We supply own-label toys to a national chain of toy shops, which reopens our prices and its order every year. For its next range it wants a remote-controlled toy dinosaur robot, sold with a hand remote.

1. Volume is 100,000 sets a year.
2. The toy is a tyrannosaur that stands on two legs, with an open, toothed mouth. One key sends it straight ahead and a second turns it on the spot. Backward travel is not needed. A light on the body shows that a command has arrived.
3. On a hard indoor floor with fresh cells it makes at least 75 mm/s, and a full turn within 3 s.
4. Shelf and carton limit the toy to 210 mm long, 100 mm wide and 150 mm high, and the remote to 85 x 50 x 22 mm. The set weighs at most 220 g with its cells.
5. The toy runs at 3 V, for one hour of driving on one set of replaceable cells.
6. Commands carry 5 m across a room, from any side.
7. By hand, the head turns at least 25 degrees each way and each arm at least 180 degrees. Both stay where they are put.
8. It stands when tilted 20 degrees any way.
9. Children will hold it back and force whatever turns, and the drive must survive that. The head takes a twist of 0.45 N m. A squeeze of 110 N across the feet breaks nothing off.
10. Battery compartments follow IEC 62115: they open only with a tool, and whatever fastens a cover stays with it. No tooth, claw or spine may prick.
11. Motors, cells, switches and connectors are types that several suppliers stock, as we choose sources afresh each year.
12. The maker is a toy factory with plastics moulding, a toolroom, metal pressing, die casting, sewing, painting and electronics assembly. It buys turned parts, springs, rubber goods, wire forms and printed packaging nearby.

# The design

## What the brief comes down to

The toy has two movements and never goes backward. It is tall and narrow, and children will force it. I plan for 192 g a set: 167 g for the toy and 25 g for the remote. The centre of mass should lie about 59 mm up and 7.5 mm ahead of the hips.

| Choice | Taken | Alternative, and why it loses |
|---|---|---|
| Travel | Wheels hidden in the feet | Walking. A foot's inner edge is 17 mm from the middle, so each step must lean the body atan(17/59) = 16 degrees |
| Steering | One motor and a ratchet reverser | Two motors. If their speeds differ by 10%, the toy veers 9.6/69 = 0.14 rad/s, or 8 degrees a second |
| Overload | A slip clutch in each wheel | One clutch at the motor. The worm locks, so a forced wheel would load every tooth |
| Cells | Two AAA | Two AA. They add about 23 g high in the back and bring the set to 215 of 220 g |
| Signal | Infrared | Radio. It passes furniture, but needs approval in each market |

## One motor, two directions

A 130 can motor (20.1 x 15.1 x 25 mm) stands in the chest. A single-start worm drives 24 teeth, then 14 drive 28 and 15 drive 30: 24 x 2 x 2 = 96 to 1. At 11,000 rpm the wheels turn at 115 rpm, and 16 mm tyres give 96 mm/s.

The last gear drives the right hip shaft directly. Beside it is a second gear of 30 teeth, which the same pinion turns the other way through an idler. Between the two sits a hub with two sprung pawls, which drives the left hip shaft. Whichever gear runs forward takes the hub along, so the left wheel always goes forward. Reversing the motor reverses only the right wheel, and the toy spins. The idle pawl clicks all the time. It is only 0.6 mm thick, to keep the click light.

Before end play, the drive gear has only 0.7 mm free over its face and the reverse idler 0.4 mm, which is too little for a gate mark. The drive gear's gate therefore lies in a dimple 0.5 mm deep, and the idler's on the floor of its hollow face, 2 mm deep.

In each leg a hip gear, three idlers and a wheel gear, all of 20 teeth, carry the motion down at 1 to 1.

## A wheel that gives way before the gears do

The tyres carry 26.5/32 = 83% of the weight, or 0.68 N each. At a friction of 0.75 a tyre skids at 0.68 x 0.75 x 8 = 4 mN m. A child's 10 N on the tread would put in 80 mN m.

The wheel gear therefore sits loose on the wheel's sleeve. A 3 N spring presses its six V grooves onto ridges at a mean radius of 3.15 mm. It slips at 3 x 3.15 x tan(33 + 13 degrees), about 10 mN m, either way. A leg tooth then sees only about 10/5 = 2 N.

With both clutches slipping, and a quarter of the power getting through, the motor must give 20/(96 x 0.25) = 0.8 mN m. Stalled, it gives about 3.5.

## Standing up, and being squeezed

A skid under each middle toe, 32 mm ahead of the wheels, carries the remaining weight. Forward, the toy tips at atan(26.5/59) = 24 degrees. Backward, it rocks onto a heel spur 1.8 mm above the floor and also holds to about 24. Sideways it holds to 30.

The hips are fixed. Each leg has a tenon, 18.6 x 9 mm, which lies on a ledge in the belly and is held by a 2.9 mm screw 7.8 mm inboard of the ledge's edge. A squeeze of 110 N near the floor, 35 mm below the ledge, pulls on that screw with 110 x 35/7.8 = 494 N. I estimate that it holds 760 N. Two ribs in each inner leg shell carry the load up into the tenon.

## Head, arms and points

The head halves close round a flanged collar. An O-ring gives friction, and a rib meets flats on the flange at 30 degrees. The twist of 0.45 N m acts there on a lever of 5.8 mm: 78 N. The rib is 2.4 mm thick and loaded 1.2 mm above its root. Over 8 mm of its length that is 78 x 1.2/(8 x 2.4²/6) = 12 MPa, where ABS yields at about 40.

Each arm is one TPE moulding with a barbed peg, snapped through a 7 mm hole. An ABS plug pressed into the peg keeps the barb from folding again. The arm swings 291 degrees, from thigh to thigh.

Teeth and spines are of PVC, which can be had soft enough for a point to bend. The grade is still to be set.

## Pieces, materials and processes

At 100,000 sets a year moulds pay for nearly everything.

| Pieces | Material | Process, and what it asks |
|---|---|---|
| Trunk, head, legs, soles, gearbox, covers, remote shells, and the small hard parts fitted to them | ABS | Injection moulding; walls mostly 1.3 to 1.6 mm, 1 degree of draft; 4 degrees where mould halves shut on each other |
| Worm, second gear, pawl hub, wheel gear | PA6 | Injection moulding; the fast meshes pair nylon with acetal |
| Other gears, wheels, clutch caps | Acetal | Injection moulding; hollowed faces even out the sections of idlers and wheels |
| Arms, tyres | TPE | Injection moulding |
| Teeth, spines | PVC | Injection moulding, in rows that go in at once |
| Receiver window | PC | Injection moulding |
| Hip shafts | Steel C45 | Drawn 2 mm square wire, cropped, tumbled, zinc plated |
| Cell contacts | Phosphor bronze | Stamping |
| Cell and clutch springs | Spring steel; stainless steel | Coiled wire |
| Boards | FR4 | Surface mounting, then soldering of the leaded parts |

Bought: motor, cells, slide switch, two key switches, lamp, emitter, receiver, JST connectors, 1.5 mm steel pins, O-ring, sleeve, inserts and screws.

## Covers, wires and assembly

Both battery covers have waisted screws. The thread cuts once through a narrow hole in the cover, and then the waist slides in it. The brass inserts lie deep enough for the thread to leave them before it meets the cover.

Four leads end in plugs on the main board, no two alike. The receiver's three wires pass down through the neck collar and are gripped by the head halves in a sleeve. The leads to cells and receiver have slack, so that the back lifts 50 mm for unplugging.

1. Build the gearbox in its right half. Build each leg in its inner shell, and screw on the soles.
2. Fit spines, arms, plugs and battery box to the back, and close the head round the collar.
3. Put slider, switch and gearbox into the belly. Push in hip shafts and legs, and screw down the tenons.
4. Stand the chest disc with its board in the belly, plug in, and close the trunk with six screws from below.
5. Fit the cells and the door.
6. Build the remote in its top shell: face, buttons, board, bottom shell, then the drawer with its cell.

The head is cemented round the collar, so head and back are replaced together.

## Check against the brief

| Target | Verdict |
|---|---|
| 100,000 a year | Moulded, stamped and bought parts suit it; mould cavities and assembly time are still to be worked out |
| Ahead, turn, light | To be tested; the firmware is still to be written |
| 75 mm/s; turn in 3 s | To be tested; 96 mm/s and 2.3 s by calculation, before slip |
| Toy 210 x 100 x 150 mm | Met: 189 x 90 x 133 |
| Remote 85 x 50 x 22 mm | Met: 75 x 42 x 19 over the buttons |
| 220 g | Met on the estimate of 192 g |
| 3 V, one hour | 3 V met; the hour to be tested: 0.26 A x 1 h against about 1 Ah |
| 5 m from any side | To be tested; the estimate is 6 m from the side |
| Head 25, arms 180 degrees | Met: 30 and 291; holding friction to be tested |
| Tilt of 20 degrees | Met by calculation: 24 |
| Forced drive | To be tested; the clutch limits it to 10 mN m |
| Head twist of 0.45 N m | To be tested; 12 MPa in the rib by calculation |
| 110 N squeeze | To be tested; nothing should break, but I expect the leg to yield from about 80 N and the foot to stay about 0.6 mm out. If an inner leg shell does break, its ribs must be thickened |
| IEC 62115 covers | Built in, to be tested |
| No pricking | To be tested, on the TPE claws and with the chosen PVC |
| Stocked parts | Met for the types named; the three waisted screws are made to order |

The weakest point is straight running. The skids are plain ABS, and if their friction on a floor is much above 0.35 the toy slows and wanders. Rollers would cure that, but they would not brake the toy on a slope, and their room in the toe and their cost are still to be worked out. So the skids must be run on common hard floors before the soles are released for toolmaking, and only if the toy slows or wanders there must a roller replace each, at the same spot. The model still has the plain skids, and lacks the rollers.

design.py (build123d, millimetres) builds the pieces and their assembly, and ends with product, the parts list, where each made piece names the folder of its shop programs. Its other words: bodies: what moves as one, the first standing still; joins: how the copies of a body hold; joints: a tree, each at 0 in the pose drawn; stops: copies that meet at the end of a range; couples: gears, screws, belts and cables; rolls: how it runs on the floor; cables: drawn only; order: each copy with the way it comes from, and how far; show: about six seconds of the product at work; along: threaded on before the wire is fixed; beside: lies by the product; bends: pressed aside as the other moves; yearly: how many are made in a year; spec: the ratings, loads, sizes and flows of such a product; drives: what moves each axis. Part 1 of 3:

FILE: design.py
"""Mini Robotosaurus: an infrared toy tyrannosaur that rolls and spins on wheels in its feet, and its remote.

x is the toy's left, y runs toward the tail, z is up; the origin is on the floor under the hips.
"""
import functools
import math

from build123d import *


# ---- Mouldings and fasteners
DRAFT, FINE = 1, 0.7  # degrees, on walls and on bosses
SHUT_OFF = 4  # degrees, on edges along which the halves of a mould shut on each other
GATE_ROOM = 0.8  # left free beyond a gate that lies in a socket
ROOT_R = 0.7  # in the corners between hidden walls, about half a wall
GAP = 0.15  # between neighbouring mouldings
RUN = 0.2  # play of a running fit, on the diameter
SLIP, PIN_SLIP = 0.1, 0.04  # play of a locating peg, and of a steel pin in its blind holes
LEAD = 0.25  # lead-in chamfers
SCREW_D, SCREW_PILOT, SCREW_CLEAR, SCREW_BOSS, SCREW_WELL = 2, 1.7, 2.3, 4.2, 4.8  # thread-forming screws
SCREW_SHORT, SCREW_LONG = 6, 8
WEB, LUG_T = 1.4, 2  # what a screw head clamps
PIN_D, PIN_BOSS = 1.5, 3.5  # gear pins
PEG_D, PEG_LONG, PEG_POST = 2, 2.5, 3.8  # locating pegs
# Both battery covers have captive screws (IEC 62115): the thread cuts through a narrow hole in the cover once, and the waist then slides in it.
# Each insert lies so deep that the thread has left it before it meets the cover.
WAIST, KEEPER_HOLE = 0.65, 0.85  # as shares of the thread's diameter

# ---- Skins. A rib: back y, z; front y, z; half width; place of the widest line; fullness at back and front
TRUNK = (
    (-13.5, 91, -45, 91, 16, 0.5, 2, 2),
    (-12.5, 86.5, -47.5, 76, 18, 0.54, 2, 2),
    (-8.5, 84.5, -46, 59, 20.5, 0.6, 2, 2),
    (-5, 83, -40.5, 43, 22.5, 0.58, 2, 2),
    (-0.5, 80.5, -29, 31.5, 23, 0.52, 2, 2),
    (6, 78.5, -11, 25.5, 23.5, 0.48, 2, 2),
    (14, 75.5, 7.5, 25.5, 23.5, 0.48, 2, 2),
    (25.5, 73, 27, 30, 22.5, 0.5, 2, 2),
    (40.5, 70, 44, 36, 19, 0.5, 2, 2),
    (57, 67.5, 61, 45.5, 13, 0.5, 2, 2),
    (75, 69.5, 78, 56, 8, 0.5, 2, 2),
    (91, 74.5, 93.5, 66, 4.5, 0.5, 2, 2),
    (107, 80.4, 107, 76.4, 2, 0.5, 2, 2))
HEAD = (
    (-12, 84, -45, 84, 17, 0.5, 2, 2),
    (-12, 98, -46.5, 89, 18, 0.5, 2, 2),
    (-12, 114, -49.5, 92.5, 18.5, 0.5, 2.3, 2.1),
    (-15, 128, -52, 94, 18, 0.5, 2.5, 2.3),
    (-28.5, 131.5, -55, 94.5, 18, 0.52, 2.3, 2.4),
    (-44.5, 127, -58.5, 94.5, 19, 0.5, 2.1, 2.4),
    (-58.5, 130.5, -65, 95, 21, 0.46, 2.1, 2.4),
    (-71, 129.5, -73.5, 96.5, 18, 0.48, 2, 2.3),
    (-80, 123.5, -80.5, 102, 10.5, 0.5, 2, 2.2),
    (-81.5, 113, -81.5, 113, 0, 0.5, 2, 2))
JAW = (  # from the jaw's rim
    (5, 13, 5, -9.5, 16.5, 0.5, 2, 2),
    (-3, 15, -3, -11.5, 18.5, 0.5, 2, 2),
    (-12, 17, -12, -12.5, 20, 0.5, 2, 2),
    (-22.5, 17, -22.5, -10.5, 17.5, 0.5, 2, 2),
    (-31, 12.5, -31, -4, 10, 0.5, 2, 2),
    (-33, 5, -33, 5, 0, 0.5, 2, 2))
LEG = (
    (19.5, 1, -36.5, 1, 14, 0.42, 2.1, 2),
    (18.5, 10, -33, 10, 13, 0.42, 2.1, 2),
    (17, 19, -25.5, 19, 10.5, 0.45, 2.3, 2.1),
    (15.5, 28, -18.5, 28, 8.5, 0.5, 2.6, 2.4),
    (15.5, 37, -16, 37, 7.5, 0.5, 2.8, 2.8),
    (16, 46, -16, 46, 7.5, 0.5, 3, 3),
    (14.5, 55, -14.5, 55, 7.5, 0.5, 2.8, 2.8),
    (8.5, 62, -8.5, 62, 5, 0.5, 2.4, 2.4),
    (0, 62.5, 0, 62.5, 0, 0.5, 2, 2))
ARM = (  # from the shoulder, with the forearm level
    (0, 4.4, 0, 4.4, 0, 0.5, 2, 2),
    (3.6, 3.8, -3.6, 3.8, 2.6, 0.5, 2, 2),
    (5.4, -1.8, -5.4, -1.8, 4.1, 0.5, 2, 2),
    (3.6, -8, -4.8, -6.5, 3.6, 0.5, 2, 2),
    (4.2, -17, -4.8, -9, 3.8, 0.5, 2, 2),
    (-2, -20.4, -7, -10, 3.8, 0.5, 2, 2),
    (-12, -18.4, -12, -10.4, 3.8, 0.5, 2, 2),
    (-22, -16.8, -22, -11.8, 2.8, 0.5, 2, 2),
    (-32, -16, -32, -12.8, 1.6, 0.5, 2, 2),
    (-36.5, -16.8, -36.5, -12, 3, 0.5, 2, 2),
    (-41, -16.6, -41, -12.2, 4.4, 0.5, 2, 2),
    (-41.5, -14.4, -41.5, -14.4, 0, 0.5, 2, 2))

# ---- Trunk
TRUNK_WALL = 1.6
TRUNK_ROOM_END = 11.6  # the rib where the tail turns solid
SEAM = ((-55, 64), (-37, 60), (-20, 56), (0, 53), (26, 52), (43, 53), (60, 56.8), (77, 63), (92, 70.2), (112, 81))  # y, z along the flank
GROOVES = ((26, 52, 6), (42.5, 53, 7), (59.5, 56.5, 9), (76.5, 63, 12), (92, 70, 18))  # between the tail's segments: y, z on the seam, lean
GROOVE_W, GROOVE_DEEP = 2.4, 0.25
TRUNK_SCREWS = ((14, -33, 55), (15.8, 18, 50.5), (4.2, 56, 54))  # x each side, y, z of the joint between well and boss
TIP_PEG, TIP_PEG_D = (0, 102.5, 75.8), 1.3
NECK_Y, NECK_Z = -29, 89.5
COLLAR_D, COLLAR_BORE, COLLAR_H = 20.3, 15.4, 3.2
COLLAR_FLANGE_D, COLLAR_FLANGE_T = 24, 1.4
RING_BORE, RING_CORD, RING_Z = 18, 1.5, NECK_Z + 2.1  # O-ring 18 x 1.5
NECK_SWING, NECK_RIB, NECK_RIB_T = 30, 10.6, 2.4
CHEST_Z, CHEST_OVALS = 61.2, ((-35, 17.1, 16.7), (-62, 29.3, 17.2))  # the cone that bounds the chest disc: y, half width, half height
CHEST_TAB_W, CHEST_TAB_T = 7, 1.1
LAMP_Y, LAMP_Z, LAMP_D, LAMP_PITCH, LAMP_LEGS = -42.8, 78, 3, 2.54, 8.6
BOARD_T, BOARD_Y, BOARD_Z, BOARD_SCREWS, WIRE_HOLE = 1.2, -34.8, 65.5, 14, 0.9
BOARD_OUTLINE = ((-7.6, -11), (7.6, -11), (10, -8.6), (10, 18.6), (7.6, 21), (-7.6, 21), (-10, 18.6), (-10, -8.6))
# JST top-entry headers: pitch, pin, hole; the body beyond the end pins, before and behind the row; its height, and the height with the plug
JST = {"XH": (2.5, 0.64, 1, 2.45, 2.35, 3.4, 7, 9.8), "PH": (2, 0.5, 0.75, 1.95, 1.7, 2.8, 6, 8), "ZH": (1.5, 0.5, 0.73, 1.5, 1.3, 2.2, 4.5, 5.6)}
HEADER_WALL, HEADER_FLOOR, HEADER_TAIL, PLUG_KEY = 0.5, 1.5, 2.6, 0.8
# On the board's rear, and no two alike: series, pins, place, turn
LEADS = {"Cell": ("XH", 2, (3.9, 17.3), 0), "Motor": ("PH", 2, (-4.6, 17.3), 0), "Receiver": ("ZH", 3, (8.5, 9), 90), "Switch": ("ZH", 2, (8.5, 1.5), 90)}
LAMP_PADS = tuple((side * LAMP_PITCH / 2, LAMP_Z - BOARD_Z) for side in (-1, 1))
SWITCH_Y, SWITCH_Z, SWITCH_TRAVEL = -5, 29.5, 2
SWITCH_BODY, SWITCH_LEVER = (4.4, 8.6, 4.4), (1.5, 2, 2.2)
SLIDER_KNOB = (3.4, 3.9, 5.4)
SLIDER_FLANGE, SLIDER_WINGS, OVERTRAVEL = (4.4, 5.2, 1), (6.4, 2.4), 0.4

# ---- Battery door, box and spikes
DOOR_W, DOOR_FRONT, DOOR_REAR = 26.2, -10.8, 38.4  # where the opening begins, under the skin
DOOR_SCREW, DOOR_EAR_D = (-16.2, 11.6, 65), 6.8
DOOR_CAPTIVE, DOOR_INSERT = (2, 0.4, 8, 2.6), (3, 4, 2.8)  # M2: diameter, pitch, length, thread; its brass insert: diameter, length, how deep it lies
DOOR_TONGUES, DOOR_TONGUE_W, DOOR_RIBS, DOOR_HINGE = (7, 24), 5, (-12, 12), 5.2
BAY_AT, BAY_TILT = (0, 13.3, 66.6), -15
BAY_L, BAY_W, BAY_WALL = 48.6, 21.8, 1.3  # for two AAA cells, IEC LR03
BAY_RIM = ((-30, 3.4), (-22.5, 3.4), (-21, 0.6), (21, 0.6), (22.5, 3.4), (30, 3.4))  # y, z in the bay
BAY_EARS = ((16, -2, 65), (15.6, 30, 57.6))  # each side
CELL_D, CELL_L, CELL_PITCH, CELL_PLAY = 10.3, 44.3, 10.8, 0.3  # AAA, IEC LR03
CONTACT_T, CONTACT_W, CONTACT_H, CONTACT_TAIL, TAIL_R, TAIL_HOLE, CONTACT_SLOT = 0.3, 8.6, 9.4, (3, 5), 0.3, 1.5, 0.4
CELL_SPRING_D, CELL_SPRING_WIRE, CELL_SPRING_FREE = 6, 0.5, 6.5
PIP_D, PIP_H = 3, 0.4  # meets the shortest plus nub of IEC 60086, 0.8, or centres a spring
CELL_SPRING_L = BAY_L - CELL_L - 2 * CONTACT_T - PIP_H
DOOR_SPIKES = ((-6, 7.2, 6), (4.6, 7.2, 6.4), (17.8, 7.2, 6), (33, 7.2, 5.6))  # y, base, height
TAIL_SPIKES = ((49.2, 7, 5.6), (66.4, 7, 5.4), (81.8, 4.6, 4), (97.4, 4, 3.4))
SPIKE_LEAN, STRIP_W, STRIP_T = 0.8, 3, (1.7, 1.25)  # the strip's thickness under a large and a small spike

# ---- Head
HEAD_WALL, HEAD_FLOOR, THROAT_WALL = 1.5, 2.4, 2.4
HEAD_Z = NECK_Z + 0.3
LIP_AT, LIP_TILT = (0, -53, 113.9), 8
JAW_AT, JAW_TILT = (0, -50.2, 106.5), 8.5
MOUTH_CORNER, THROAT_LEAN = ((-49.7, 110), (-50.4, 112.4)), 8  # y, z; the face that the jaw butts on
THROAT_EDGE_AT, THROAT_EDGE_TILT = (18, -52.4, 113.9), 30  # the face that ends the throat's wall under the palate: a point at the cheek, and how far it looks up
JAW_TAB_W, JAW_TAB_T, JAW_TAB_HEAD = 10, 1.5, 14
JAW_SCREW_Y, JAW_SCREW_Z = -12, -3
PLATE_T, PALATE_UP, FLOOR_DOWN = 1.2, 1.3, 0.6
LOWER_TEETH = ((0, -24.6), (4, -23.9), (7.5, -22), (10.3, -19.2), (12.2, -15.8), (13, -11.9), (12.9, -8.2), (12.4, -4.5))  # from the jaw's rim
UPPER_TEETH = ((0, -23), (5, -22), (9.4, -19.6), (12.6, -15.8), (14.6, -11.2), (15, -6), (14.2, -1))  # from the lip
TOOTH_D, LOWER_TOOTH_H, UPPER_TOOTH_H, GUM_W, GUM_T = 2.8, 3.4, 4.8, 4, 1.1
TOOTH_HOLE = 3.2  # a whole row goes in at once, however the row and its plate have shrunk
EYE_AT, EYE_R = (7.8, -32.3, 127.8), 5.6
BROW_AT, BROW_NORMAL = (4.8, -37, 128.9), (1, -0.1, -0.7)
EYE_PEG_Z = 127.4
NOSTRIL_AT, NOSTRIL_R = (7.6, -80.7, 126.4), 6  # centre of the dimple's sphere
WINDOW_FRONT, WINDOW_REAR, WINDOW_WIDTHS, WINDOW_HOLE, WINDOW_TAPER = -60.5, -44.5, (14.2, 11.6), 2.6, 3
RECEIVER, RECEIVER_AT = (5, 7, 3), (0, -52.6, 123.4)
WIRE_D, POWER_WIRE_D = 0.8, 1  # 30 and 26 AWG
GRIP_Z, GRIP_PINCH, SHEATH, SHEATH_WALL, SHEATH_L = 106, 0.4, (1, 2.8), 0.5, 12  # the head halves pinch a sleeve on the receiver's wires
HEAD_PEGS, PEG_SLOT = ((-21, 122), (-72, 121), (-17, 99)), 0.5  # the first has a round hole; the others' slots point at it, and are so much longer than wide

# ---- Arms
ARM_X, SHOULDER_Y, SHOULDER_Z = 29, -26.5, 73.5
SHOULDER_D, SHOULDER_SEAT, SHOULDER_BALL = 9.2, 18.6, -0.8  # the ball's centre from the middle of the arm
ARM_PEG_D, ARM_PEG_L, ARM_PEG_BORE, ARM_SQUEEZE = 7, 1.9, 4, 0.4
BARB_D, BARB_LIP, BARB_CONE = 8.6, 1, 1.2
ARM_PLUG_L, ARM_PLUG_GRIP, ARM_PLUG_BORE = 9, 0.2, 1.8  # pressed into the bore from inside the trunk, so that the barb cannot fold again
PALM, FINGERS, FINGER_D, CLAW_L = (0, -37, -14.4), ((0, 9.5), (57, 8.5), (-57, 8.5)), 3.6, 2.4  # each finger: spread, length
ARM_PULL = 25  # the mould opens at this angle to the upper arm
LEFT_ARM_POSE, RIGHT_ARM_POSE = 44, 6

# ---- Legs; x from the seam of a leg, positive outward
LEG_X, HIP_Z, SOLE_Z = 31, 45, 2.3
LEG_WALL, SOLE_T = 1.4, 1.1
SOLE_END = 17.2  # a flat at the heel, which keeps the sole's gate off the leg
CUFF_Z, CUFF_RADII, ANKLE_Z, CUFF_DEEP = 51, (22, 25, 29), 18.3, 0.35  # the stepped cuffs under the thigh
HIP_RING = (13, 10.4)  # radii of the sunk ring on the outer thigh
GATE_POCKET_AT, GATE_POCKET = (4.7, 52.8), (7.6, 5)  # in the inner thigh, as deep as the cuffs: it clears the gates of back and belly
INSTEP, INSTEP_W = ((4, 1.1), (8, 1), (13, 0.5), (17.5, -0.5)), 7.2  # the ridge that runs to the middle toe: z, how far it stands out
SPUR, SPUR_W = ((17, 14), (23, 6.8), (23, 1.8), (21, 1.8), (19.8, 2.6), (18.4, 2.6)), 4.4
TOES = (((0, -34), (3.8, 4.4, 5.4), 0), ((7.1, -28.2), (3.7, 5.8, 4.4), 10), ((-7.1, -28.2), (3.7, 5.8, 4.4), -10))  # place, radii, splay
SKID_D, SKID_H, SKID_STEM = 6.4, SOLE_Z, (3, 2.6)  # it slides on the floor, and is gated on its stem
LEG_SCREWS = ((-21, 8), (14.3, 8.4), (-8, 54))
SOLE_SCREWS, SOLE_BOSS = ((0, -26.8, 5.4), (-6.6, 7.4, 5.4)), (5.2, 6)  # right behind the toes, and at the heel
TOE_BRIDGE = (8, 4.4, 2.7)  # ties all three toes to the front screw's well
TENON_Y, TENON_L, TENON_H, TENON_R, TENON_END = 4.7, 18.6, 9, 2, 19.4  # the hip's tenon in the belly
HIP_SCREW, HIP_LUG_END, HIP_LUG_T, HIP_CHANNEL = (15.3, 9.4, 42.5), 12.5, 3, 6
HIP_SCREW_D, HIP_SCREW_L, HIP_PILOT, HIP_CLEAR, HIP_BOSS = 2.9, 9.5, 2.4, 3.2, 5.8
HIP_LEDGE = ((23.1, 41), (23, 38.8), (17, 35))  # x, z: it bears the tenon 7.8 outboard of the screw when the feet are squeezed together
HIP_RIBS, HIP_RIB_T, HIP_RIB_DRAFT, HIP_RIB_R = (6.9, 10.3), 0.9, 0.5, 0.35  # y of the ribs that carry a side load on the foot into the tenon
HIP_RIB_X, HIP_RIB_Z, HIP_RIB_SLOPE = 3.5, (14, 32, 50), 28  # their crest; z of their lower end, of where the crest begins to slope, and of their upper end
BULKHEAD_Y, BULKHEAD_T, BULKHEAD_TOP = 11.4, 1.1, 41.5  # ties the hips' bosses together
WHEEL_Y, WHEEL_D, RIM_D, TYRE_X, TYRE_W = -2, 16, 12, 1.5, 4.2  # just behind the centre of mass: the tyres bear four fifths of the weight, the skids the rest
TYRE_STRETCH, BEAD_H, BEAD_W = 0.6, 0.45, 1.6
# A slip clutch in each wheel guards all gears and both ratchets, whichever way the wheel is forced
SLEEVE_D, SLEEVE_END_D, CLUTCH_FLANGE_D, CAP_T = 3.6, 3.1, 8.2, 1.6
RIDGE_N, RIDGE_W, RIDGE_H, RIDGE_FROM, RIDGE_TO = 6, 1.4, 0.45, 2.5, 3.8
CLUTCH_SPRING_D, CLUTCH_SPRING_WIRE, CLUTCH_SPRING_L, CLUTCH_SPRING_FREE = 5.2, 0.4, 4, 8  # 3 N, for 10 mN m

# ---- Drive
MODULE, BACKLASH, GEAR_W = 0.5, 0.12, 3
WORM_D, WORM_FROM, WORM_TO, KNURL_BITE = 6.5, 2.2, 11.6, 0.08
WORM_WHEEL_N, FIRST_PINION_N, SECOND_WHEEL_N, SECOND_PINION_N, OUTPUT_N, REVERSE_N, LEG_GEAR_N = 24, 14, 28, 15, 30, 27, 20
RATIO = WORM_WHEEL_N * SECOND_WHEEL_N / FIRST_PINION_N * OUTPUT_N / SECOND_PINION_N
MOTOR_X, MOTOR_Z = -4, 52.5  # the gearbox parts on the motor's axis
MOTOR_D, MOTOR_FLATS, MOTOR_L, MOTOR_SHAFT = 20.1, 15.1, 25, 2  # can motor 130, as FA-130RA
MOTOR_BOSS, MOTOR_BELL_BOSS = (6.15, 1.6), (10, 2.3)  # diameter and height, at the shaft and on the end bell
MOTOR_TABS, MOTOR_TAB, MOTOR_TAB_DOWN = 8.8, (1.8, 0.3, 2.4), 2.2  # on the bell's flat side: pitch, size, place under its end
FIRST_X, SECOND_X, DRIVE_X, TRANSFER_X, REVERSE_X, TRAIN_END = -5.5, -2, 1.5, 4.8, 7.8, 10  # where each row of teeth begins
WORM_WHEEL_END, DRIVE_END, PINION_END = -2.7, 3.8, 7  # these teeth stay clear of the next row, which runs against them, with all end play taken up
RATCHET_N, RATCHET_TIP, RATCHET_ROOT, RATCHET_D, RATCHET_WEB = 10, 5.15, 5.7, 13.2, 1.2
RING_GAP, RING_LEAD = 0.4, 0.7  # between the two rings; the cone that folds a pawl in as the ring is pushed over it
DRIVE_GATE_R, DRIVE_GATE_D, DRIVE_GATE_DEEP = 4.5, 1.6, 0.5  # a dimple in the drive gear's web, which keeps its gate mark off the second gear
PAWL_T, PAWL_W, PAWL_HUB_D = 0.6, 2.35, 6.2  # a long, light pawl, which clicks at 0.15 N and 7 MPa
PAWL_BACK, PAWL_ROOT, PAWL_SPOKE = ((5.6, 0.6), (5.16, 18), (4.95, 38)), 118, 28  # radius and angle from its tip on; angles of its root and spoke
REVERSE_HUB_D, REVERSE_HUB_L, END_PLAY = 7, 2.3, 0.15  # the reverse gear runs in the case itself
JOURNAL_D, PILOT_D, PILOT_L, SQUARE, HIP_SHAFT_FROM, HIP_SHAFT_L = 4.8, 2.4, 4.5, 2, 5, 29
HIP_JOURNAL_L = 4.2  # the hip gear is gated on this journal's end
CASE_WALL, CASE_GRIP, PIN_END, FIRST_PIN, SECOND_PIN = 1.3, 6.5, 11.8, 20, 18  # the case holds the motor by its flats; the pins end alike
CASE_RELIEF = -10.3  # x to which its front corner is cut back, to clear a screw well of the trunk
CASE_SCREWS = ((-31.8, 44, 0), (-16.1, 81.2, 265), (7.5, 34.8, 125))  # y, z, and the bearing of the web that ties the boss to the wall
CASE_EAR, CASE_FOOT_Z, CASE_FOOT_D = (MOTOR_X, 13.4, 44), 33.6, 3.6

# ---- Remote; y toward the emitter, z out of its face, from the middle of its seam
REMOTE_AT, REMOTE_TURN = (148, -44), 38
REMOTE_L, REMOTE_W, REMOTE_T, REMOTE_R = 75, 42, 16, 6.5
REMOTE_WALL = 1.5
FACE_L, FACE_W, FACE_T, NOSE_W, NOSE_T, NOSE_BLEND = 62, 28.4, 1.2, 2.2, 1.1, 2
NOSE_END = 1.9  # where the face's strip ends, over the emitter
FACE_PEG, FACE_PEG_D, FACE_PEG_HOLE = (0, -23), 1.5, 2.4  # the face is gated on this peg, which hangs free through the top shell, behind the board
BUTTONS, BUTTON_D, BUTTON_RIM_D, BUTTON_RIM_H, BUTTON_TOP, BUTTON_TRAVEL = (15.2, -2.8), 10.6, 13.2, 2.2, 10.8, 0.25
BUTTON_LIFT = 0.4  # play under the face, so that no key is ever held down
REMOTE_BOARD_T, REMOTE_BOARD_Z = 1.2, 0
REMOTE_SCREWS, REMOTE_WEB = ((12.6, 13), (-12.6, 13)), 2.5
END_SCREWS, REMOTE_PEGS = ((15.3, -21), (-15.3, -21)), ((18.1, -2), (-18.1, -2))
TACT_W, TACT_H, TACT_BODY_H, TACT_BUTTON_D, TACT_LEGS = 6, 4.3, 3.5, 3.5, (7.4, 4.5)
EMITTER_Y, EMITTER_Z = 33.2, -0.25
COIN_D, COIN_T, COIN_Y, COIN_Z = 20, 3.2, -16, -4.9  # CR2032
DRAWER_W, DRAWER_FLOOR, DRAWER_TOP, DRAWER_CAP = 23, -6.4, 3.8, -33.4
RAIL_R, SILL_BACK = 0.55, 3.2  # at the roots of the drawer's rails; its sill ends blunt, so far inside the outline
DRAWER_SCREW_X, DRAWER_SCREW_Z = 3.7, 1.2
DRAWER_CAPTIVE, DRAWER_INSERT, DRAWER_BOSS = (1.6, 0.35, 7, 2.4), (2.6, 3, 2.6), (4.6, 7.4)  # M1.6 and its insert, as at the toy's door; the boss's width and length
LEAF_W, LEAF_T, LEAF_R = 3, 0.3, 0.6  # the coin cell's contacts
FACE_LEAF, FACE_LEAF_AT = ((4, 11.4, 1.8), (7, -32)), (5, 2.4)  # straight lengths, and the bends between them
RIM_ROOT, RIM_BLADE, RIM_BEND, RIM_HIGH, RIM_DEEP, RIM_LEAF_X = 4.2, 11.6, 15, 2.4, 4.6, -11.2  # it stands on edge
RIM_LEGS, RIM_LEG, RIM_HOLE = (0.5, 2.9), (1, 2), 1.2  # its legs through the board
REMOTE_BOARD_OUTLINE = ((-16, -15), (-11, -20), (11, -20), (16, -15), (16, 22), (7, 31), (-7, 31), (-16, 22))

ON_BASE = (Align.CENTER, Align.CENTER, Align.MIN)
UP, DOWN, LEFT, RIGHT, FORE, AFT = (0, 0, 1), (0, 0, -1), (1, 0, 0), (-1, 0, 0), (0, -1, 0), (0, 1, 0)
CUT, KEEP = Mode.SUBTRACT, Mode.INTERSECT


# ---- Shared geometry
def tan(degrees):
    return math.tan(math.radians(degrees))


def polar(radius, degrees):
    return radius * math.cos(math.radians(degrees)), radius * math.sin(math.radians(degrees))


def tilted(at, degrees):
    """A level plane through at, tipped about x."""
    return Plane(at, x_dir=LEFT, z_dir=(0, *polar(1, 90 + degrees)))


def blend(ribs, u):
    """The rib at u, on a cubic B-spline that the given ribs steer. A rib without width closes that end round."""
    def beyond(end, inner):
        if end[4] == 0:
            return (*inner[2:4], *inner[:2], -inner[4], 1 - inner[5], inner[7], inner[6])
        return [2 * a - b for a, b in zip(end, inner)]
    row = [beyond(ribs[0], ribs[1]), *ribs, beyond(ribs[-1], ribs[-2])]
    k = min(max(math.floor(u), 0), len(ribs) - 2)
    t = u - k
    weights = ((1 - t) ** 3, 3 * t ** 3 - 6 * t * t + 4, -3 * t ** 3 + 3 * t * t + 3 * t + 1, t ** 3)
    return [sum(w * v for w, v in zip(weights, column)) / 6 for column in zip(*row[k:k + 4])]


def skin_point(ribs, u, turn, inset=0.0):
    """A point of the skin at rib u, turn radians round from the back, moved inward by inset."""
    back_y, back_z, front_y, front_z, half, widest, back_n, front_n = blend(ribs, u)
    c, s = math.cos(turn), math.sin(turn)
    n = back_n if c > 0 else front_n
    full = (abs(c) ** n + abs(s) ** n) ** (-1 / n)
    share = widest - c * full / 2 + (0.5 - widest) * (c * full) ** 2
    point = Vector(half * s * full, back_y + (front_y - back_y) * share, back_z + (front_z - back_z) * share)
    if inset:
        along = skin_point(ribs, u + 0.01, turn) - skin_point(ribs, u - 0.01, turn)
        normal = along.cross(skin_point(ribs, u, turn + 0.01) - skin_point(ribs, u, turn - 0.01)).normalized()
        point += normal * math.copysign(inset, normal.dot(skin_point(ribs, u, turn + math.pi) - point))
    return point


@functools.cache
def skin(ribs, inset=0.0, last=None):
    """The solid inside a skin, or inside a surface that lies inset below it, lofted through sections that follow the ribs."""
    first = 0.12 if ribs[0][4] == 0 else 0
    last = last or len(ribs) - (1.1 if ribs[-1][4] == 0 else 1)
    count, around, front, sections = 3 * len(ribs), 24, 5, []
    for i in range(count):
        u = first + (last - first) * i / (count - 1)
        points = [skin_point(ribs, u, math.pi * (1 + (2 * k - front) / around), inset) for k in range(around)]
        if inset and i in (0, count - 1):  # the ends are flat
            middle = sum(points, Vector()) / around
            normal = (points[0] - points[around // 2 + front]).cross(Vector(LEFT)).normalized()
            points = [p - normal * (p - middle).dot(normal) for p in points]
        ways = [(points[k + 1] - points[k - 1]) * 2 / 3 - (points[k + 2] - points[k - 2]) / 12 for k in (0, front)]
        arcs = ((points[:front + 1], ways, 1), (points[front:] + points[:1], ways[::-1], 2))  # the front of the section, and the rest
        sections.append(Wire([Edge.make_spline(run, [w / pace for w in ends], parameters=[pace * k for k in range(len(run))], scale=False) for run, ends, pace in arcs]))
    return Solid.make_loft(sections)


def trunk_room(inset=TRUNK_WALL):
    return skin(TRUNK, inset, TRUNK_ROOM_END if inset < 2 else 10)


def crest(y):
    """Height of the back's crest at y."""
    low, high = 1, len(TRUNK) - 1
    for _ in range(30):
        u = (low + high) / 2
        low, high = (u, high) if blend(TRUNK, u)[0] < y else (low, u)
    return blend(TRUNK, u)[1]


def post(at, way, d, length, draft=0.0, mode=Mode.ADD):
    """A round post or hole that starts at at with diameter d and widens along way by draft."""
    plane = Plane(at, z_dir=way)
    add(Solid.make_cone(d / 2, d / 2 + length * tan(draft), length, plane) if draft else Solid.make_cylinder(d / 2, length, plane), mode=mode)


def socket(at, way, d, length, draft=DRAFT):
    """A hole with a lead-in, which starts at at with diameter d and narrows along way by draft."""
    post(at, way, d, length, -draft, CUT)
    post(at, way, d + 2 * LEAD, 1.5 * LEAD, -45, CUT)


def peg(at, way, d, length):
    """A straight peg with a chamfered end."""
    post(at, way, d, length - LEAD)
    post(Vector(at) + Vector(way) * (length - LEAD), way, d, LEAD, -45)


def insert_seat(at, way, d, length, deep):
    """The hole for a threaded insert that lies deep under at, with room for the screw's tip."""
    socket(at, way, d, deep + length + 0.7, 0)


def pad(plane, size, length, draft=0.0, mode=Mode.ADD):
    """A rectangular pad or pocket that starts on plane and widens along its normal by draft."""
    grow = 2 * length * tan(draft)
    ends = [plane.offset(z) * Wire.make_rect(size[0] + g, size[1] + g) for z, g in ((0, 0), (length, grow))]
    add(Solid.make_loft(ends, ruled=True), mode=mode)


def rib(room, plane, size, depth, radius):
    """A rib with round ends, cut from a shell's room: it widens from plane to the wall, and meets it with that radius."""
    with BuildSketch() as outline:
        SlotOverall(*size)
    extrude(plane * outline.sketch, depth, dir=plane.z_dir, taper=-FINE, mode=CUT)
    fillet(room.edges(Select.NEW), radius)


def level(at, way=UP):
    return Plane(at, x_dir=LEFT, z_dir=way)


def across(at, way=LEFT):
    return Plane(at, x_dir=AFT, z_dir=way)


def slab(low, high):
    return Solid.make_box(*(b - a for a, b in zip(low, high)), Plane(low))


def mirrored(part):
    with BuildPart() as other:
        add(mirror(part, Plane.YZ, mode=Mode.PRIVATE))
    return other.part


def both_sides(places):
    return [(side * x, *rest) for x, *rest in places for side in ((1, -1) if x else (1,))]


LIP, JAW_RIM, BAY = tilted(LIP_AT, LIP_TILT), tilted(JAW_AT, JAW_TILT), tilted(BAY_AT, BAY_TILT)


# ---- Trunk
@functools.cache
def under_seam(lift=0.0):
    """All that lies below the seam between back and belly."""
    with BuildPart() as under:
        with BuildSketch(Plane.YZ):
            with BuildLine():
                line = Spline(*[(y, z + lift) for y, z in SEAM])
                Polyline(line @ 1, (SEAM[-1][0], 0), (SEAM[0][0], 0), line @ 0)
            make_face()
        extrude(amount=45, both=True)
    return under.part


@functools.cache
def trunk_hide():
    """The outside of the trunk from the neck's deck to the tip of the tail, with its segment grooves."""
    with BuildPart() as grooves:
        for y, z, lean in GROOVES:
            with Locations(tilted((0, y, z), lean)):
                Box(60, GROOVE_W, 60)
        add(skin(TRUNK, GROOVE_DEEP), mode=CUT)
    with BuildPart() as hide:
        add(skin(TRUNK))
        add(grooves.part, mode=CUT)
        split(bisect_by=Plane.XY.offset(NECK_Z), keep=Keep.BOTTOM)
    return hide.part


@functools.cache
def chest_cone(grow=0.0):
    return Solid.make_loft([Wire([Edge.make_ellipse(wide + grow, high + grow, level((0, y, CHEST_Z), FORE))]) for y, wide, high in CHEST_OVALS], ruled=True)


@functools.cache
def chest_opening():
    with BuildPart() as opening:
        add(chest_cone(GAP))
        add(trunk_room(TRUNK_WALL + GAP), mode=CUT)
    return opening.part


def leaning(x0, x1, y0, y1, z, radius, draft=DRAFT):
    """A rounded prism that rises from z. Its rear face leans back with the bay, so that the door swings clear."""
    ends = []
    for high in (0, 30):
        grow, rear = high * tan(draft), y1 - high * tan(BAY_TILT)
        with BuildSketch(Plane.XY.offset(z + high)) as outline:
            with Locations(((x0 + x1) / 2, (y0 + rear) / 2)):
                RectangleRounded(x1 - x0 + 2 * grow, rear - y0 + 2 * grow, radius + grow)
        ends.append(outline.sketch.face().outer_wire())
    return Solid.make_loft(ends, ruled=True)


def door_prism(grow):
    return leaning(-DOOR_W / 2 - grow, DOOR_W / 2 + grow, DOOR_FRONT - grow, DOOR_REAR + grow, 60, 1.5 + grow)


def ear_prism(grow, down=0.0, draft=DRAFT):
    """The door's ear, which reaches from its screw to the door."""
    (x, y, z), r = DOOR_SCREW, DOOR_EAR_D / 2 + grow
    return leaning(x - r, x + r + 5, y - r, y + r, z - WEB - down, r - 0.1, draft)


def spike_foot(y, base, grow=0.0):
    """The outline of a spike where it leaves the back."""
    slope = math.degrees(math.atan2(crest(y + base / 2) - crest(y - base / 2), base))
    plane = tilted((0, y, crest(y) - 0.2), slope)
    return Wire([Edge.make_ellipse(base / 2 + grow, (base / 2 + grow) / math.cos(math.radians(slope)), plane)])


def spike_holes(spikes):
    for y, base, _ in spikes:
        post((0, y, crest(y) - 4.5), UP, base + 0.25, 9, mode=CUT)


@functools.cache
def make_back():
    with BuildPart() as room:
        add(trunk_room())
        split(bisect_by=Plane.XY.offset(NECK_Z - TRUNK_WALL), keep=Keep.BOTTOM)
        for at in both_sides(TRUNK_SCREWS):
            post(at, UP, SCREW_BOSS - 0.2, 36, DRAFT, CUT)
        for at in both_sides(BAY_EARS):
            post(at, UP, SCREW_BOSS, 12, DRAFT, CUT)
        x, y, z = DOOR_SCREW
        add(ear_prism(WEB, WEB), mode=CUT)  # the cup under the door's ear
        post((x, y, z - WEB - sum(DOOR_INSERT[1:]) - 1.9), UP, 2 * DOOR_INSERT[0], 9, DRAFT, CUT)
        for side in (1, -1):  # flat lands for the arms' barbs
            pad(level((side * (SHOULDER_SEAT - ARM_PEG_L + 4), SHOULDER_Y, SHOULDER_Z - 6)), (8, 12), 20, FINE, CUT)
    with BuildPart() as back:
        add(trunk_hide())
        add(room.part, mode=CUT)
        add(under_seam(), mode=CUT)
        add(chest_opening(), mode=CUT)
        post((0, LAMP_Y, LAMP_Z), FORE, LAMP_D + 0.2, 8, mode=CUT)
        # Collar with its O-ring groove and flange; flats on the flange limit the head's swing
        with BuildSketch(Plane.XZ.offset(-NECK_Y)):
            bore, neck, groove, flange, top = COLLAR_BORE / 2, COLLAR_D / 2, RING_BORE / 2, COLLAR_FLANGE_D / 2, NECK_Z + COLLAR_H
            Polygon((bore - 1, NECK_Z - 1), (neck, NECK_Z - 1), (neck, RING_Z - 1), (groove, RING_Z - 1), (groove, top), (flange, top),
                    (flange, top + COLLAR_FLANGE_T), (bore - 1, top + COLLAR_FLANGE_T), align=None)
        revolve(axis=Axis((0, NECK_Y, 0), UP))
        post((0, NECK_Y, top + COLLAR_FLANGE_T), DOWN, COLLAR_BORE - 0.2, 8, DRAFT, CUT)
        for swing in (-NECK_SWING, 0, NECK_SWING):
            way = (*polar(1, 270 + swing), 0)
            pad(Plane(Vector(0, NECK_Y, top + 0.9) + Vector(way) * (NECK_RIB - (0.1 if swing else 1.1)), x_dir=UP, z_dir=way), (2, 16), 3, mode=CUT)
        # Door opening, and the seat of its ear
        add(door_prism(0), mode=CUT)
        add(ear_prism(GAP), mode=CUT)
        insert_seat((x, y, z - WEB), DOWN, *DOOR_INSERT)
        spike_holes(TAIL_SPIKES)
        for side in (1, -1):
            at = (side * SHOULDER_SEAT, SHOULDER_Y, SHOULDER_Z)
            post(at, (side, 0, 0), SHOULDER_D + RUN / 2, 6, DRAFT, CUT)
            post(at, (-side, 0, 0), ARM_PEG_D, ARM_PEG_L + 0.3, mode=CUT)
        for at in both_sides(TRUNK_SCREWS):
            post(at, UP, SCREW_BOSS - 0.22, 6, DRAFT)  # the boss's end is a spigot in the belly's well
            socket(at, UP, SCREW_PILOT, 1.25 * SCREW_LONG)
        for at in both_sides(BAY_EARS):
            socket(at, UP, SCREW_PILOT, SCREW_SHORT - WEB + 0.6)
        peg(Vector(TIP_PEG) + Vector(UP), DOWN, TIP_PEG_D - SLIP, 2)
    return back.part


def hip_socket(side, grow):
    """The outline of the hip's tenon, on the plane where the tenon ends."""
    with BuildSketch(across((side * TENON_END, TENON_Y, HIP_Z), (side, 0, 0))) as outline:
        RectangleRounded(TENON_L + 2 * grow, TENON_H + 2 * grow, TENON_R + grow)
    return outline.sketch


@functools.cache
def make_belly():
    switch_w, switch_l, _ = SWITCH_BODY
    slider_z = SWITCH_Z - SLIDER_FLANGE[2] - 0.2
    with BuildPart() as room:
        add(trunk_room())
        rib(room, level((0, BULKHEAD_Y, BULKHEAD_TOP), DOWN), (2 * HIP_SCREW[0] - 2, BULKHEAD_T), 16, ROOT_R)
        for x, y, z in both_sides(TRUNK_SCREWS):
            post((x, y, z + 3), DOWN, SCREW_WELL + 2, 35, FINE, CUT)
        post(CASE_EAR, DOWN, SCREW_BOSS, 20, FINE, CUT)
        for x, y, z in both_sides([HIP_SCREW]):  # the hips' bosses, with buttresses to the wall
            post((x, y, z), DOWN, HIP_BOSS, 20, FINE, CUT)
            pad(level((x + math.copysign(4, x), y, z - 0.3), DOWN), (8, 2), 12, FINE, CUT)
        post((MOTOR_X, MOTOR_Y, CASE_FOOT_Z + 2.4), DOWN, CASE_FOOT_D + 2.4, 8, DRAFT, CUT)
        pad(level((0, SWITCH_Y, SWITCH_Z + 2.2), DOWN), (SLIDER_WINGS[0] + 2.5, switch_l + 2.5), 8, DRAFT, CUT)
    with BuildPart() as ledge:
        with BuildSketch(Plane.XZ.offset(-TENON_Y)):
            Polygon(*HIP_LEDGE[::-1], (HIP_LEDGE[-1][0], HIP_LEDGE[0][1]), align=None)
        extrude(amount=TENON_L / 2 - TENON_R - 0.2, both=True)
        pad(level((0, TENON_Y, HIP_Z), DOWN), (60, TENON_L - 2 * TENON_R - 0.4), 15, -DRAFT, KEEP)
    with BuildPart() as belly:
        add(trunk_hide())
        add([ledge.part, mirrored(ledge.part)])
        add(room.part, mode=CUT)
        add(under_seam(), mode=KEEP)
        add(chest_opening(), mode=CUT)
        for x, y, z in both_sides(TRUNK_SCREWS):
            post((x, y, z - WEB), DOWN, SCREW_WELL - 0.3, 30, FINE, CUT)
            post((x, y, z), DOWN, SCREW_CLEAR, 2, mode=CUT)
            post((x, y, z), UP, SCREW_BOSS - 0.05, 4, 2 * DRAFT, CUT)
        post(Vector(TIP_PEG) + Vector(UP), DOWN, TIP_PEG_D, 2.1, mode=CUT)
        socket(CASE_EAR, DOWN, SCREW_PILOT, 12)
        for at in both_sides([HIP_SCREW]):
            socket(at, DOWN, HIP_PILOT, HIP_SCREW_L - HIP_LUG_T + 0.5)
        for side in (1, -1):
            extrude(hip_socket(side, 0.1).moved(Location((-side * 0.6, 0, 0))), 6, taper=-DRAFT, mode=CUT)
        post((MOTOR_X, MOTOR_Y, CASE_FOOT_Z), UP, CASE_FOOT_D + 0.2, 3, mode=CUT)
        # Seat of the switch, track of its slider, and the slot for the knob
        pad(level((0, SWITCH_Y, SWITCH_Z)), (switch_w + RUN, switch_l + RUN), 3, DRAFT, CUT)
        pad(level((0, SWITCH_Y, slider_z)), (switch_w, SLIDER_FLANGE[1] + SWITCH_TRAVEL + OVERTRAVEL), 2, DRAFT, CUT)
        pad(level((0, SWITCH_Y, slider_z)), (SLIDER_WINGS[0] + 0.3, SLIDER_WINGS[1] + SWITCH_TRAVEL + OVERTRAVEL), 4, DRAFT, CUT)
        pad(level((0, SWITCH_Y, slider_z), DOWN), (SLIDER_KNOB[0] + 0.3, SLIDER_KNOB[1] + SWITCH_TRAVEL + OVERTRAVEL), 4, mode=CUT)
    return belly.part


@functools.cache
def make_chest_disc():
    with BuildPart() as room:
        add(trunk_room())
        for side in (1, -1):
            post((0, BOARD_Y - BOARD_T, BOARD_Z + side * BOARD_SCREWS / 2), FORE, SCREW_BOSS, 14, DRAFT, CUT)
    with BuildPart() as tabs:  # they lie behind the belly's edge and the back's
        add(slab((-CHEST_TAB_W / 2, -50, 43), (CHEST_TAB_W / 2, -30, 47)))
        add(slab((-CHEST_TAB_W / 2, -50, LAMP_Z - 3), (CHEST_TAB_W / 2, -30, LAMP_Z + 3)))
        with BuildPart(mode=Mode.PRIVATE) as overhang:
            add(slab((-9, -55, 35), (9, -25, 85)))
            add(chest_cone(-0.05), mode=CUT)
            add(trunk_room(TRUNK_WALL + 0.1), mode=CUT)
        add(overhang.part, mode=CUT)
        add(trunk_room(TRUNK_WALL / 2), mode=KEEP)
        add(trunk_room(TRUNK_WALL + 0.1 + CHEST_TAB_T), mode=CUT)
    with BuildPart() as disc:
        add(skin(TRUNK))
        add(chest_cone(), mode=KEEP)
        add(room.part, mode=CUT)
        add(tabs.part)
        post((0, LAMP_Y, LAMP_Z), FORE, LAMP_D + 0.1, 8, mode=CUT)
        post((0, LAMP_Y - 1, LAMP_Z), AFT, LAMP_D + 1, 3, mode=CUT)
        for side in (1, -1):
            socket((0, BOARD_Y - BOARD_T, BOARD_Z + side * BOARD_SCREWS / 2), FORE, SCREW_PILOT, SCREW_SHORT - BOARD_T + 0.6)
    return disc.part


@functools.cache
def make_battery_door():
    x, y, z = DOOR_SCREW
    edge = DOOR_W / 2
    with BuildPart() as outline:
        add(door_prism(-GAP))
        add(ear_prism(0))
    with BuildPart() as room:
        add(trunk_room())
        post((x, y, z - WEB), UP, DOOR_EAR_D - 0.3, 12, FINE, CUT)
        for side in (1, -1):  # ribs that keep the cells down
            for at in DOOR_RIBS:
                foot = Location(BAY) * Pos(side * CELL_PITCH / 2, at, CELL_D / 2 + CELL_PLAY)
                ends = [Pos(0, 0, high) * foot * Wire.make_rect(1 + high / 25, 6 + high / 25) for high in (0, 8)]
                add(Solid.make_loft(ends, ruled=True), mode=CUT)
    with BuildPart() as tongues:  # they hook under the left edge of the opening
        for at in DOOR_TONGUES:
            add(slab((edge - 0.9, at - DOOR_TONGUE_W / 2, 60), (edge + 1.2, at + DOOR_TONGUE_W / 2, 85)))
        with BuildPart(mode=Mode.PRIVATE) as overhang:
            add(slab((edge - 0.02, -10, 55), (20, 40, 90)))
            add(trunk_room(TRUNK_WALL + GAP), mode=CUT)
        add(overhang.part, mode=CUT)
        add(trunk_room(TRUNK_WALL / 2), mode=KEEP)
        add(trunk_room(TRUNK_WALL + 0.1 + CHEST_TAB_T), mode=CUT)
    with BuildPart() as door:
        add(trunk_hide())
        add(outline.part, mode=KEEP)
        add(room.part, mode=CUT)
        add(tongues.part)
        post((x, y, z), UP, SCREW_WELL - 0.3, 12, DRAFT, CUT)
        post((x, y, z), DOWN, KEEPER_HOLE * DOOR_CAPTIVE[0], 3, mode=CUT)
        spike_holes(DOOR_SPIKES)
    return door.part


def strip_z(y, base):
    return crest(y) - TRUNK_WALL - (0.65 if base < 5 else 0.4)


def strip_t(base):
    return STRIP_T[1] if base < 5 else STRIP_T[0]


def strip_line(spikes, share):
    """It runs through the strip, at that share of its thickness below its top."""
    return Edge.make_spline([Vector(0, y, strip_z(y, base) - share * strip_t(base)) for y, base, _ in spikes])


def spike_strip(spikes):
    """Hollow spikes on a strip that lies under the crest."""
    top, bottom = strip_line(spikes, 0), strip_line(spikes, 1)
    with BuildPart() as strip:
        extrude(Face(Wire([top, Edge.make_line(top @ 1, bottom @ 1), bottom, Edge.make_line(bottom @ 0, top @ 0)])), STRIP_W / 2, both=True)
        for y, base, high in spikes:
            foot, tip, z = spike_foot(y, base), Vector(0, y + SPIKE_LEAN, crest(y) + high), strip_z(y, base)
            add(Solid.extrude(Face(foot), (0, 0, z - strip_t(base) - 0.05 - foot.center(CenterOf.BOUNDING_BOX).Z)))
            shoulder = Wire([Edge.make_ellipse(0.75, 0.8, level(tip - Vector(0, 0, 0.5)))])
            add(Solid.make_loft([foot, shoulder, Wire([Edge.make_ellipse(0.3, 0.32, level(tip))])], ruled=True))
            if base > 5:
                post((0, y + SPIKE_LEAN / 2, crest(y) + high / 3), DOWN, 1.6, 8, 12, CUT)
    return strip.part


def make_door_spikes():
    return spike_strip(DOOR_SPIKES)


def make_tail_spikes():
    return spike_strip(TAIL_SPIKES)


BAY_FLOOR = -CELL_D / 2 - CELL_PLAY
CONTACT_Y = BAY_L / 2 - CONTACT_T

@functools.cache
def make_battery_box():
    """Its origin lies between the cells."""
    def local(shape):
        return BAY.to_local_coords(shape)
    with BuildPart() as box:
        pad(level((0, 0, BAY_FLOOR - BAY_WALL)), (BAY_W + 2 * BAY_WALL - 0.2, BAY_L + 2 * BAY_WALL), 24, FINE)
        fillet(box.edges().filter_by(Axis.Y).group_by(Axis.Z)[0], ROOT_R + BAY_WALL)
        for x, y, z in both_sides(BAY_EARS):
            side = math.copysign(1, x)
            pad(level((side * BAY_W / 2, local(Vector(x, y, z)).Y, BAY_FLOOR - BAY_WALL)), (2 * BAY_WALL - 0.2, 9), 3, FINE)  # the edge stays full where an ear leaves it
            with BuildSketch(Plane(local(Vector(x, y, z)), x_dir=LEFT, z_dir=(0, *polar(1, 90 - BAY_TILT)))):
                with Locations((-side * 3, 0)):
                    SlotOverall(11.4, 5.4)
            extrude(amount=WEB, dir=DOWN)
            post(local(Vector(x, y, z - WEB / 2)) - Vector(0, 0, 2), UP, SCREW_CLEAR + 0.3, 4, mode=CUT)
        pad(level((0, 0, BAY_FLOOR)), (BAY_W, BAY_L), 24, FINE, CUT)
        fillet(box.edges(Select.LAST).filter_by(Axis.Y).group_by(Axis.Z)[0], ROOT_R)
        # Ribs that make the contacts' slots; a cell's plus nub reaches between them, its flat minus end does not
        for end in (1, -1):
            for k, wide in ((-1, 2.2), (1, 2.2), (0, 3.6))[:3 if end > 0 else 2]:
                pad(level((k * (BAY_W / 2 - 0.9), end * (BAY_L / 2 - 0.25), BAY_FLOOR + CONTACT_H), DOWN), (wide, 2.2), CONTACT_H + 0.3, FINE)
        pad(level((0, -BAY_L / 2 + CONTACT_SLOT / 2, BAY_FLOOR)), (CELL_PITCH + CONTACT_W + RUN, CONTACT_SLOT), 12, FINE, CUT)
        for side in (1, -1):
            pad(level((side * CELL_PITCH / 2, BAY_L / 2 - CONTACT_SLOT / 2, BAY_FLOOR)), (CONTACT_W + RUN, CONTACT_SLOT), 12, FINE, CUT)
        for x, end in ((CELL_PITCH / 2, 1), (-CELL_PITCH / 2, 1), (0, -1)):  # for the contacts' tails
            pad(level((x, end * (BAY_L / 2 - 0.6), BAY_FLOOR), DOWN), (CONTACT_TAIL[0] + 0.6, 1.2), 2, mode=CUT)
        with BuildSketch(Plane.YZ):  # the rim stays under the door's tongues and its strip of spikes
            Polygon(*BAY_RIM, (30, 30), (-30, 30), align=None)
        extrude(amount=20, both=True, mode=CUT)
    return box.part


CELL_CONTACT, BRIDGE_CONTACT = (CONTACT_W, (0,), 1), (CELL_PITCH + CONTACT_W, (CELL_PITCH / 2, -CELL_PITCH / 2), -1)  # width, places of the pips, the way they rise


def contact_blank(width, pips, rise):
    """A contact as it is stamped, with its tail straight."""
    with BuildPart() as blank:
        with BuildSketch():
            RectangleRounded(width, CONTACT_H, 0.6, align=(Align.CENTER, Align.MIN))
            SlotOverall(2 * CONTACT_TAIL[1], CONTACT_TAIL[0], rotation=90)
            with Locations((0, CONTACT_TAIL[0] / 2 - CONTACT_TAIL[1])):
                Circle(TAIL_HOLE / 2, mode=CUT)
        extrude(amount=CONTACT_T)
        face = CONTACT_T if rise > 0 else 0
        for x in pips:
            post((x, -BAY_FLOOR, face), (0, 0, rise), PIP_D + 2 * PIP_H, PIP_H, -45)
            post((x, -BAY_FLOOR, face - rise * CONTACT_T), (0, 0, rise), PIP_D + 2 * PIP_H, PIP_H, -45, CUT)
    return blank.part


def folded_contact(*kind):
    """Once it is in its slot, its tail is folded under the box."""
    blank, fold = contact_blank(*kind), Axis((0, -BAY_WALL, -TAIL_R), LEFT)
    arc = math.pi / 2 * (TAIL_R + CONTACT_T / 2)
    tip = split(blank, Plane.XZ.offset(BAY_WALL + arc), keep=Keep.TOP, mode=Mode.PRIVATE)
    with BuildPart() as contact:
        add(blank)
        split(bisect_by=Plane.XZ.offset(BAY_WALL), keep=Keep.BOTTOM)
        revolve(contact.faces().sort_by(Axis.Y)[0], fold, 90)
        add(tip.moved(Location((0, arc, 0))).rotate(fold, 90))
    return contact.part


def make_cell_contact():
    return folded_contact(*CELL_CONTACT)


def make_bridge_contact():
    return folded_contact(*BRIDGE_CONTACT)


def coil_spring(outer, wire, length):
    with BuildPart() as spring:
        Cylinder(outer / 2, length, align=ON_BASE)
        Hole(outer / 2 - wire)
    return spring.part


def make_cell_spring():
    return coil_spring(CELL_SPRING_D, CELL_SPRING_WIRE, CELL_SPRING_L)


def make_clutch_spring():
    return coil_spring(CLUTCH_SPRING_D, CLUTCH_SPRING_WIRE, CLUTCH_SPRING_L)


def make_slider():
    """Its origin is the middle of the flange's top."""
    with BuildPart() as slider:
        pad(level((0, 0, 0), DOWN), (SLIDER_FLANGE[0] - 0.2, SLIDER_FLANGE[1]), SLIDER_FLANGE[2])
        pad(level((0, 0, 0), DOWN), SLIDER_WINGS, SLIDER_FLANGE[2])
        pad(level((0, 0, -SLIDER_FLANGE[2]), DOWN), SLIDER_KNOB[:2], SLIDER_KNOB[2], -FINE)
        chamfer(slider.faces().sort_by(Axis.Z)[0].edges(), 0.3)
        pad(level((0, 0, 0), DOWN), (SWITCH_LEVER[0] + 0.1, SWITCH_LEVER[1] + 0.1), SWITCH_LEVER[2] + 0.3, mode=CUT)
    return slider.part


def header_plane(lead):
    """The middle of a header's row of pins, on the board's rear."""
    _, _, at, turn = LEADS[lead]
    return Plane((*at, 0), x_dir=(*polar(1, turn), 0), z_dir=DOWN)


def pin_row(series, pins):
    return [(k - (pins - 1) / 2) * JST[series][0] for k in range(pins)]


def header_pads(lead):
    return [tuple(header_plane(lead).from_local_coords((x, 0)))[:2] for x in pin_row(*LEADS[lead][:2])]


def make_main_board():
    with BuildPart() as board:
        with BuildSketch():
            Polygon(*BOARD_OUTLINE, align=None)
            with GridLocations(0, BOARD_SCREWS, 1, 2):
                Circle(1.1, mode=CUT)
            with Locations(*LAMP_PADS):
                Circle(WIRE_HOLE / 2, mode=CUT)
            for lead, (series, *_) in LEADS.items():
                with Locations(*header_pads(lead)):
                    Circle(JST[series][2] / 2, mode=CUT)
        extrude(amount=BOARD_T)
    return board.part


# ---- Arms
ARM_FRAME = Rot(-ARM_PULL, 0, 0)
ARM_NECK = SHOULDER_SEAT - ARM_X - ARM_PEG_L - 0.05
ARM_TIP = ARM_NECK - BARB_LIP - BARB_CONE


@functools.cache
def make_left_arm():
    """Its origin is the shoulder, and z the way its mould opens. The TPE is of 90 Shore A."""
    seat = SHOULDER_SEAT - ARM_X - ARM_SQUEEZE  # shoulder and barb pinch the wall, which keeps the pose
    with BuildPart() as arm:
        add(ARM_FRAME * skin(ARM))
        with BuildSketch():  # shoulder, peg and barb
            with BuildLine():
                pin, r = (ARM_PEG_D - RUN / 2) / 2, SHOULDER_D / 2
                ball = CenterArc((SHOULDER_BALL, 0), r, 0, 90)
                Polyline(ball @ 1, (seat, r), (seat, pin), (ARM_NECK, pin), (ARM_NECK, BARB_D / 2), (ARM_NECK - BARB_LIP, BARB_D / 2), (ARM_TIP, pin - 0.3), (ARM_TIP, 0), ball @ 0)
            make_face()
        revolve(axis=Axis.X)
        socket((ARM_TIP, 0, 0), LEFT, ARM_PEG_BORE, 13)
        for spread, length in FINGERS:
            with BuildSketch(Plane(ARM_FRAME * Location(PALM, (0, 0, spread - 90)))) as finger:
                root, tip = FINGER_D / 2, FINGER_D / 2 - 0.2
                Polygon((0.8, 0), (0.8, root - 0.6), (3, root), (length, tip), (length + 0.5, 1), (length + CLAW_L, 0.45), (length + CLAW_L + 0.3, 0), align=None)
            revolve(axis=Axis.X.located(ARM_FRAME * Location(PALM, (0, 0, spread - 90))))
    return arm.part


def make_right_arm():
    return mirrored(make_left_arm())


def make_arm_plug():
    """Its origin is the end that lies flush with the barb."""
    with BuildPart() as plug:
        post((0, 0, 0), UP, ARM_PEG_BORE + ARM_PLUG_GRIP, ARM_PLUG_L, -DRAFT)
        chamfer(plug.faces().sort_by(Axis.Z)[-1].edges(), 0.5)
        post((0, 0, 0), UP, ARM_PLUG_BORE, ARM_PLUG_L - 1.5, -DRAFT, CUT)
    return plug.part


# ---- Head
def side_cut(points, grow=0.0, draft=DRAFT):
    """A prism through the left half of the head with that outline (y, z), which widens outward by draft."""
    with BuildPart() as prism:
        with BuildSketch(Plane.YZ.offset(-1)):
            Polygon(*points, align=None)
            if grow:
                offset(amount=grow, kind=Kind.INTERSECTION)
        extrude(amount=25, dir=LEFT, taper=-draft)
    return prism.part


def lip_z(y):
    return LIP_AT[2] + (y - LIP_AT[1]) * tan(LIP_TILT)


THROAT = (JAW_AT[1] - (JAW_AT[2] - 85) * tan(THROAT_LEAN), 85)
MOUTH = ((-95, lip_z(-95)), (-95, THROAT[1]), THROAT, JAW_AT[1:], *MOUTH_CORNER, LIP_AT[1:])
UNDER_HEAD = ((-60, HEAD_Z), (-60, 70), (0, 70), (0, HEAD_Z))
THROAT_EDGE = Plane(THROAT_EDGE_AT, z_dir=(-tan(SHUT_OFF), *polar(1, 180 - THROAT_EDGE_TILT)))


def window_prism(grow):
    ends = []
    for z in (122, 134):
        g = grow + (z - 129) * tan(WINDOW_TAPER)
        front, rear = (w / 2 + g for w in WINDOW_WIDTHS)
        with BuildSketch(Plane.XY.offset(z)) as outline:
            Polygon((-front, WINDOW_FRONT - g), (front, WINDOW_FRONT - g), (rear, WINDOW_REAR + g), (-rear, WINDOW_REAR + g), align=None)
            fillet(outline.vertices(), 1.5 + g)
        ends.append(outline.sketch.face().outer_wire())
    return Solid.make_loft(ends, ruled=True)


def eyeball():
    return Solid.make_sphere(EYE_R, Plane(EYE_AT, x_dir=DOWN, z_dir=AFT))


def jaw_slot(grow, mode):
    """The slot in the throat's wall that takes the jaw's tab."""
    plane = Plane(JAW_RIM.from_local_coords((0, 1, -JAW_TAB_T / 2)), x_dir=JAW_RIM.y_dir, z_dir=LEFT)
    pad(plane, (5, JAW_TAB_T + 0.3 + 2 * grow), JAW_TAB_W / 2 + GAP + grow, -FINE, mode)


@functools.cache
def head_half():
    """The left half, without its pegs or their holes."""
    with BuildPart() as room:
        add(skin(HEAD, HEAD_WALL))
        add(side_cut([(y, z + HEAD_FLOOR) for y, z in UNDER_HEAD]), mode=CUT)
        ledge = LIP_AT[2] + PALATE_UP - 0.2  # the palate's rear edge lies over the throat's wall
        throat = [(y + THROAT_WALL, z) for y, z in (THROAT, JAW_AT[1:], MOUTH_CORNER[0], (MOUTH_CORNER[0][0], ledge))]
        add(side_cut([(-56, ledge), (-56, THROAT[1]), *throat]).split(THROAT_EDGE, keep=Keep.BOTTOM), mode=CUT)
        with Locations(NOSTRIL_AT):
            Sphere(NOSTRIL_R + 1.1, mode=CUT)
        for y, z in HEAD_PEGS:
            post((0, y, z), LEFT, PEG_POST, 20, DRAFT, CUT)
        pad(across((-1, NECK_Y - NECK_RIB - NECK_RIB_T / 2, NECK_Z + COLLAR_H)), (NECK_RIB_T, 3), 18, FINE, CUT)  # meets the flats on the collar
        pad(across((-1, NECK_Y, GRIP_Z)), (SHEATH[1] + 3.6, 1), 20, FINE, CUT)
        for up in (PALATE_UP - 0.65, PALATE_UP + PLATE_T + 0.65):  # ribs that take the palate between them
            pad(Plane(LIP.from_local_coords((17.1, -8.6, up)), x_dir=LIP.y_dir, z_dir=LEFT), (9, 1), 6, FINE, CUT)
    with BuildPart() as brow:
        add(eyeball())
        split(bisect_by=Plane(BROW_AT, z_dir=BROW_NORMAL), keep=Keep.BOTTOM)
    with BuildPart() as half:
        add(skin(HEAD))
        add(brow.part)
        add(room.part, mode=CUT)
        split(bisect_by=Plane.YZ, keep=Keep.TOP)
        add(side_cut(MOUTH), mode=CUT)
        add(side_cut(UNDER_HEAD), mode=CUT)
        post((0, NECK_Y, NECK_Z - 1), UP, COLLAR_D + 0.3, 5, mode=CUT)
        with Locations(NOSTRIL_AT):
            Sphere(NOSTRIL_R, mode=CUT)
        add(window_prism(GAP / 2), mode=CUT)
        pad(level((0, NECK_Y, GRIP_Z - 1)), (SHEATH[0] + 2 * SHEATH_WALL - GRIP_PINCH, SHEATH[1] + 2 * SHEATH_WALL), 2, mode=CUT)
        post((4, EYE_AT[1], EYE_PEG_Z), LEFT, PEG_D + 0.35, 12, DRAFT, CUT)
        jaw_slot(0, CUT)
    return half.part


@functools.cache
def make_left_head():
    with BuildPart() as half:
        add(head_half())
        d, deep, first = PEG_D + 0.15, 7, Vector(0, *HEAD_PEGS[0])
        socket(first, LEFT, d, deep)
        for y, z in HEAD_PEGS[1:]:
            for grow, length, draft in ((0, deep, DRAFT), (2 * LEAD, 1.5 * LEAD, 45)):  # slot and lead-in
                with BuildSketch(Plane((0, y, z), x_dir=first - Vector(0, y, z), z_dir=LEFT)):
                    SlotOverall(d + PEG_SLOT + grow, d + grow)
                extrude(amount=length, taper=draft, mode=CUT)
    return half.part


@functools.cache
def make_right_head():
    with BuildPart() as half:
        add(mirrored(head_half()))
        for y, z in HEAD_PEGS:
            peg((0, y, z), LEFT, PEG_D, PEG_LONG)
    return half.part
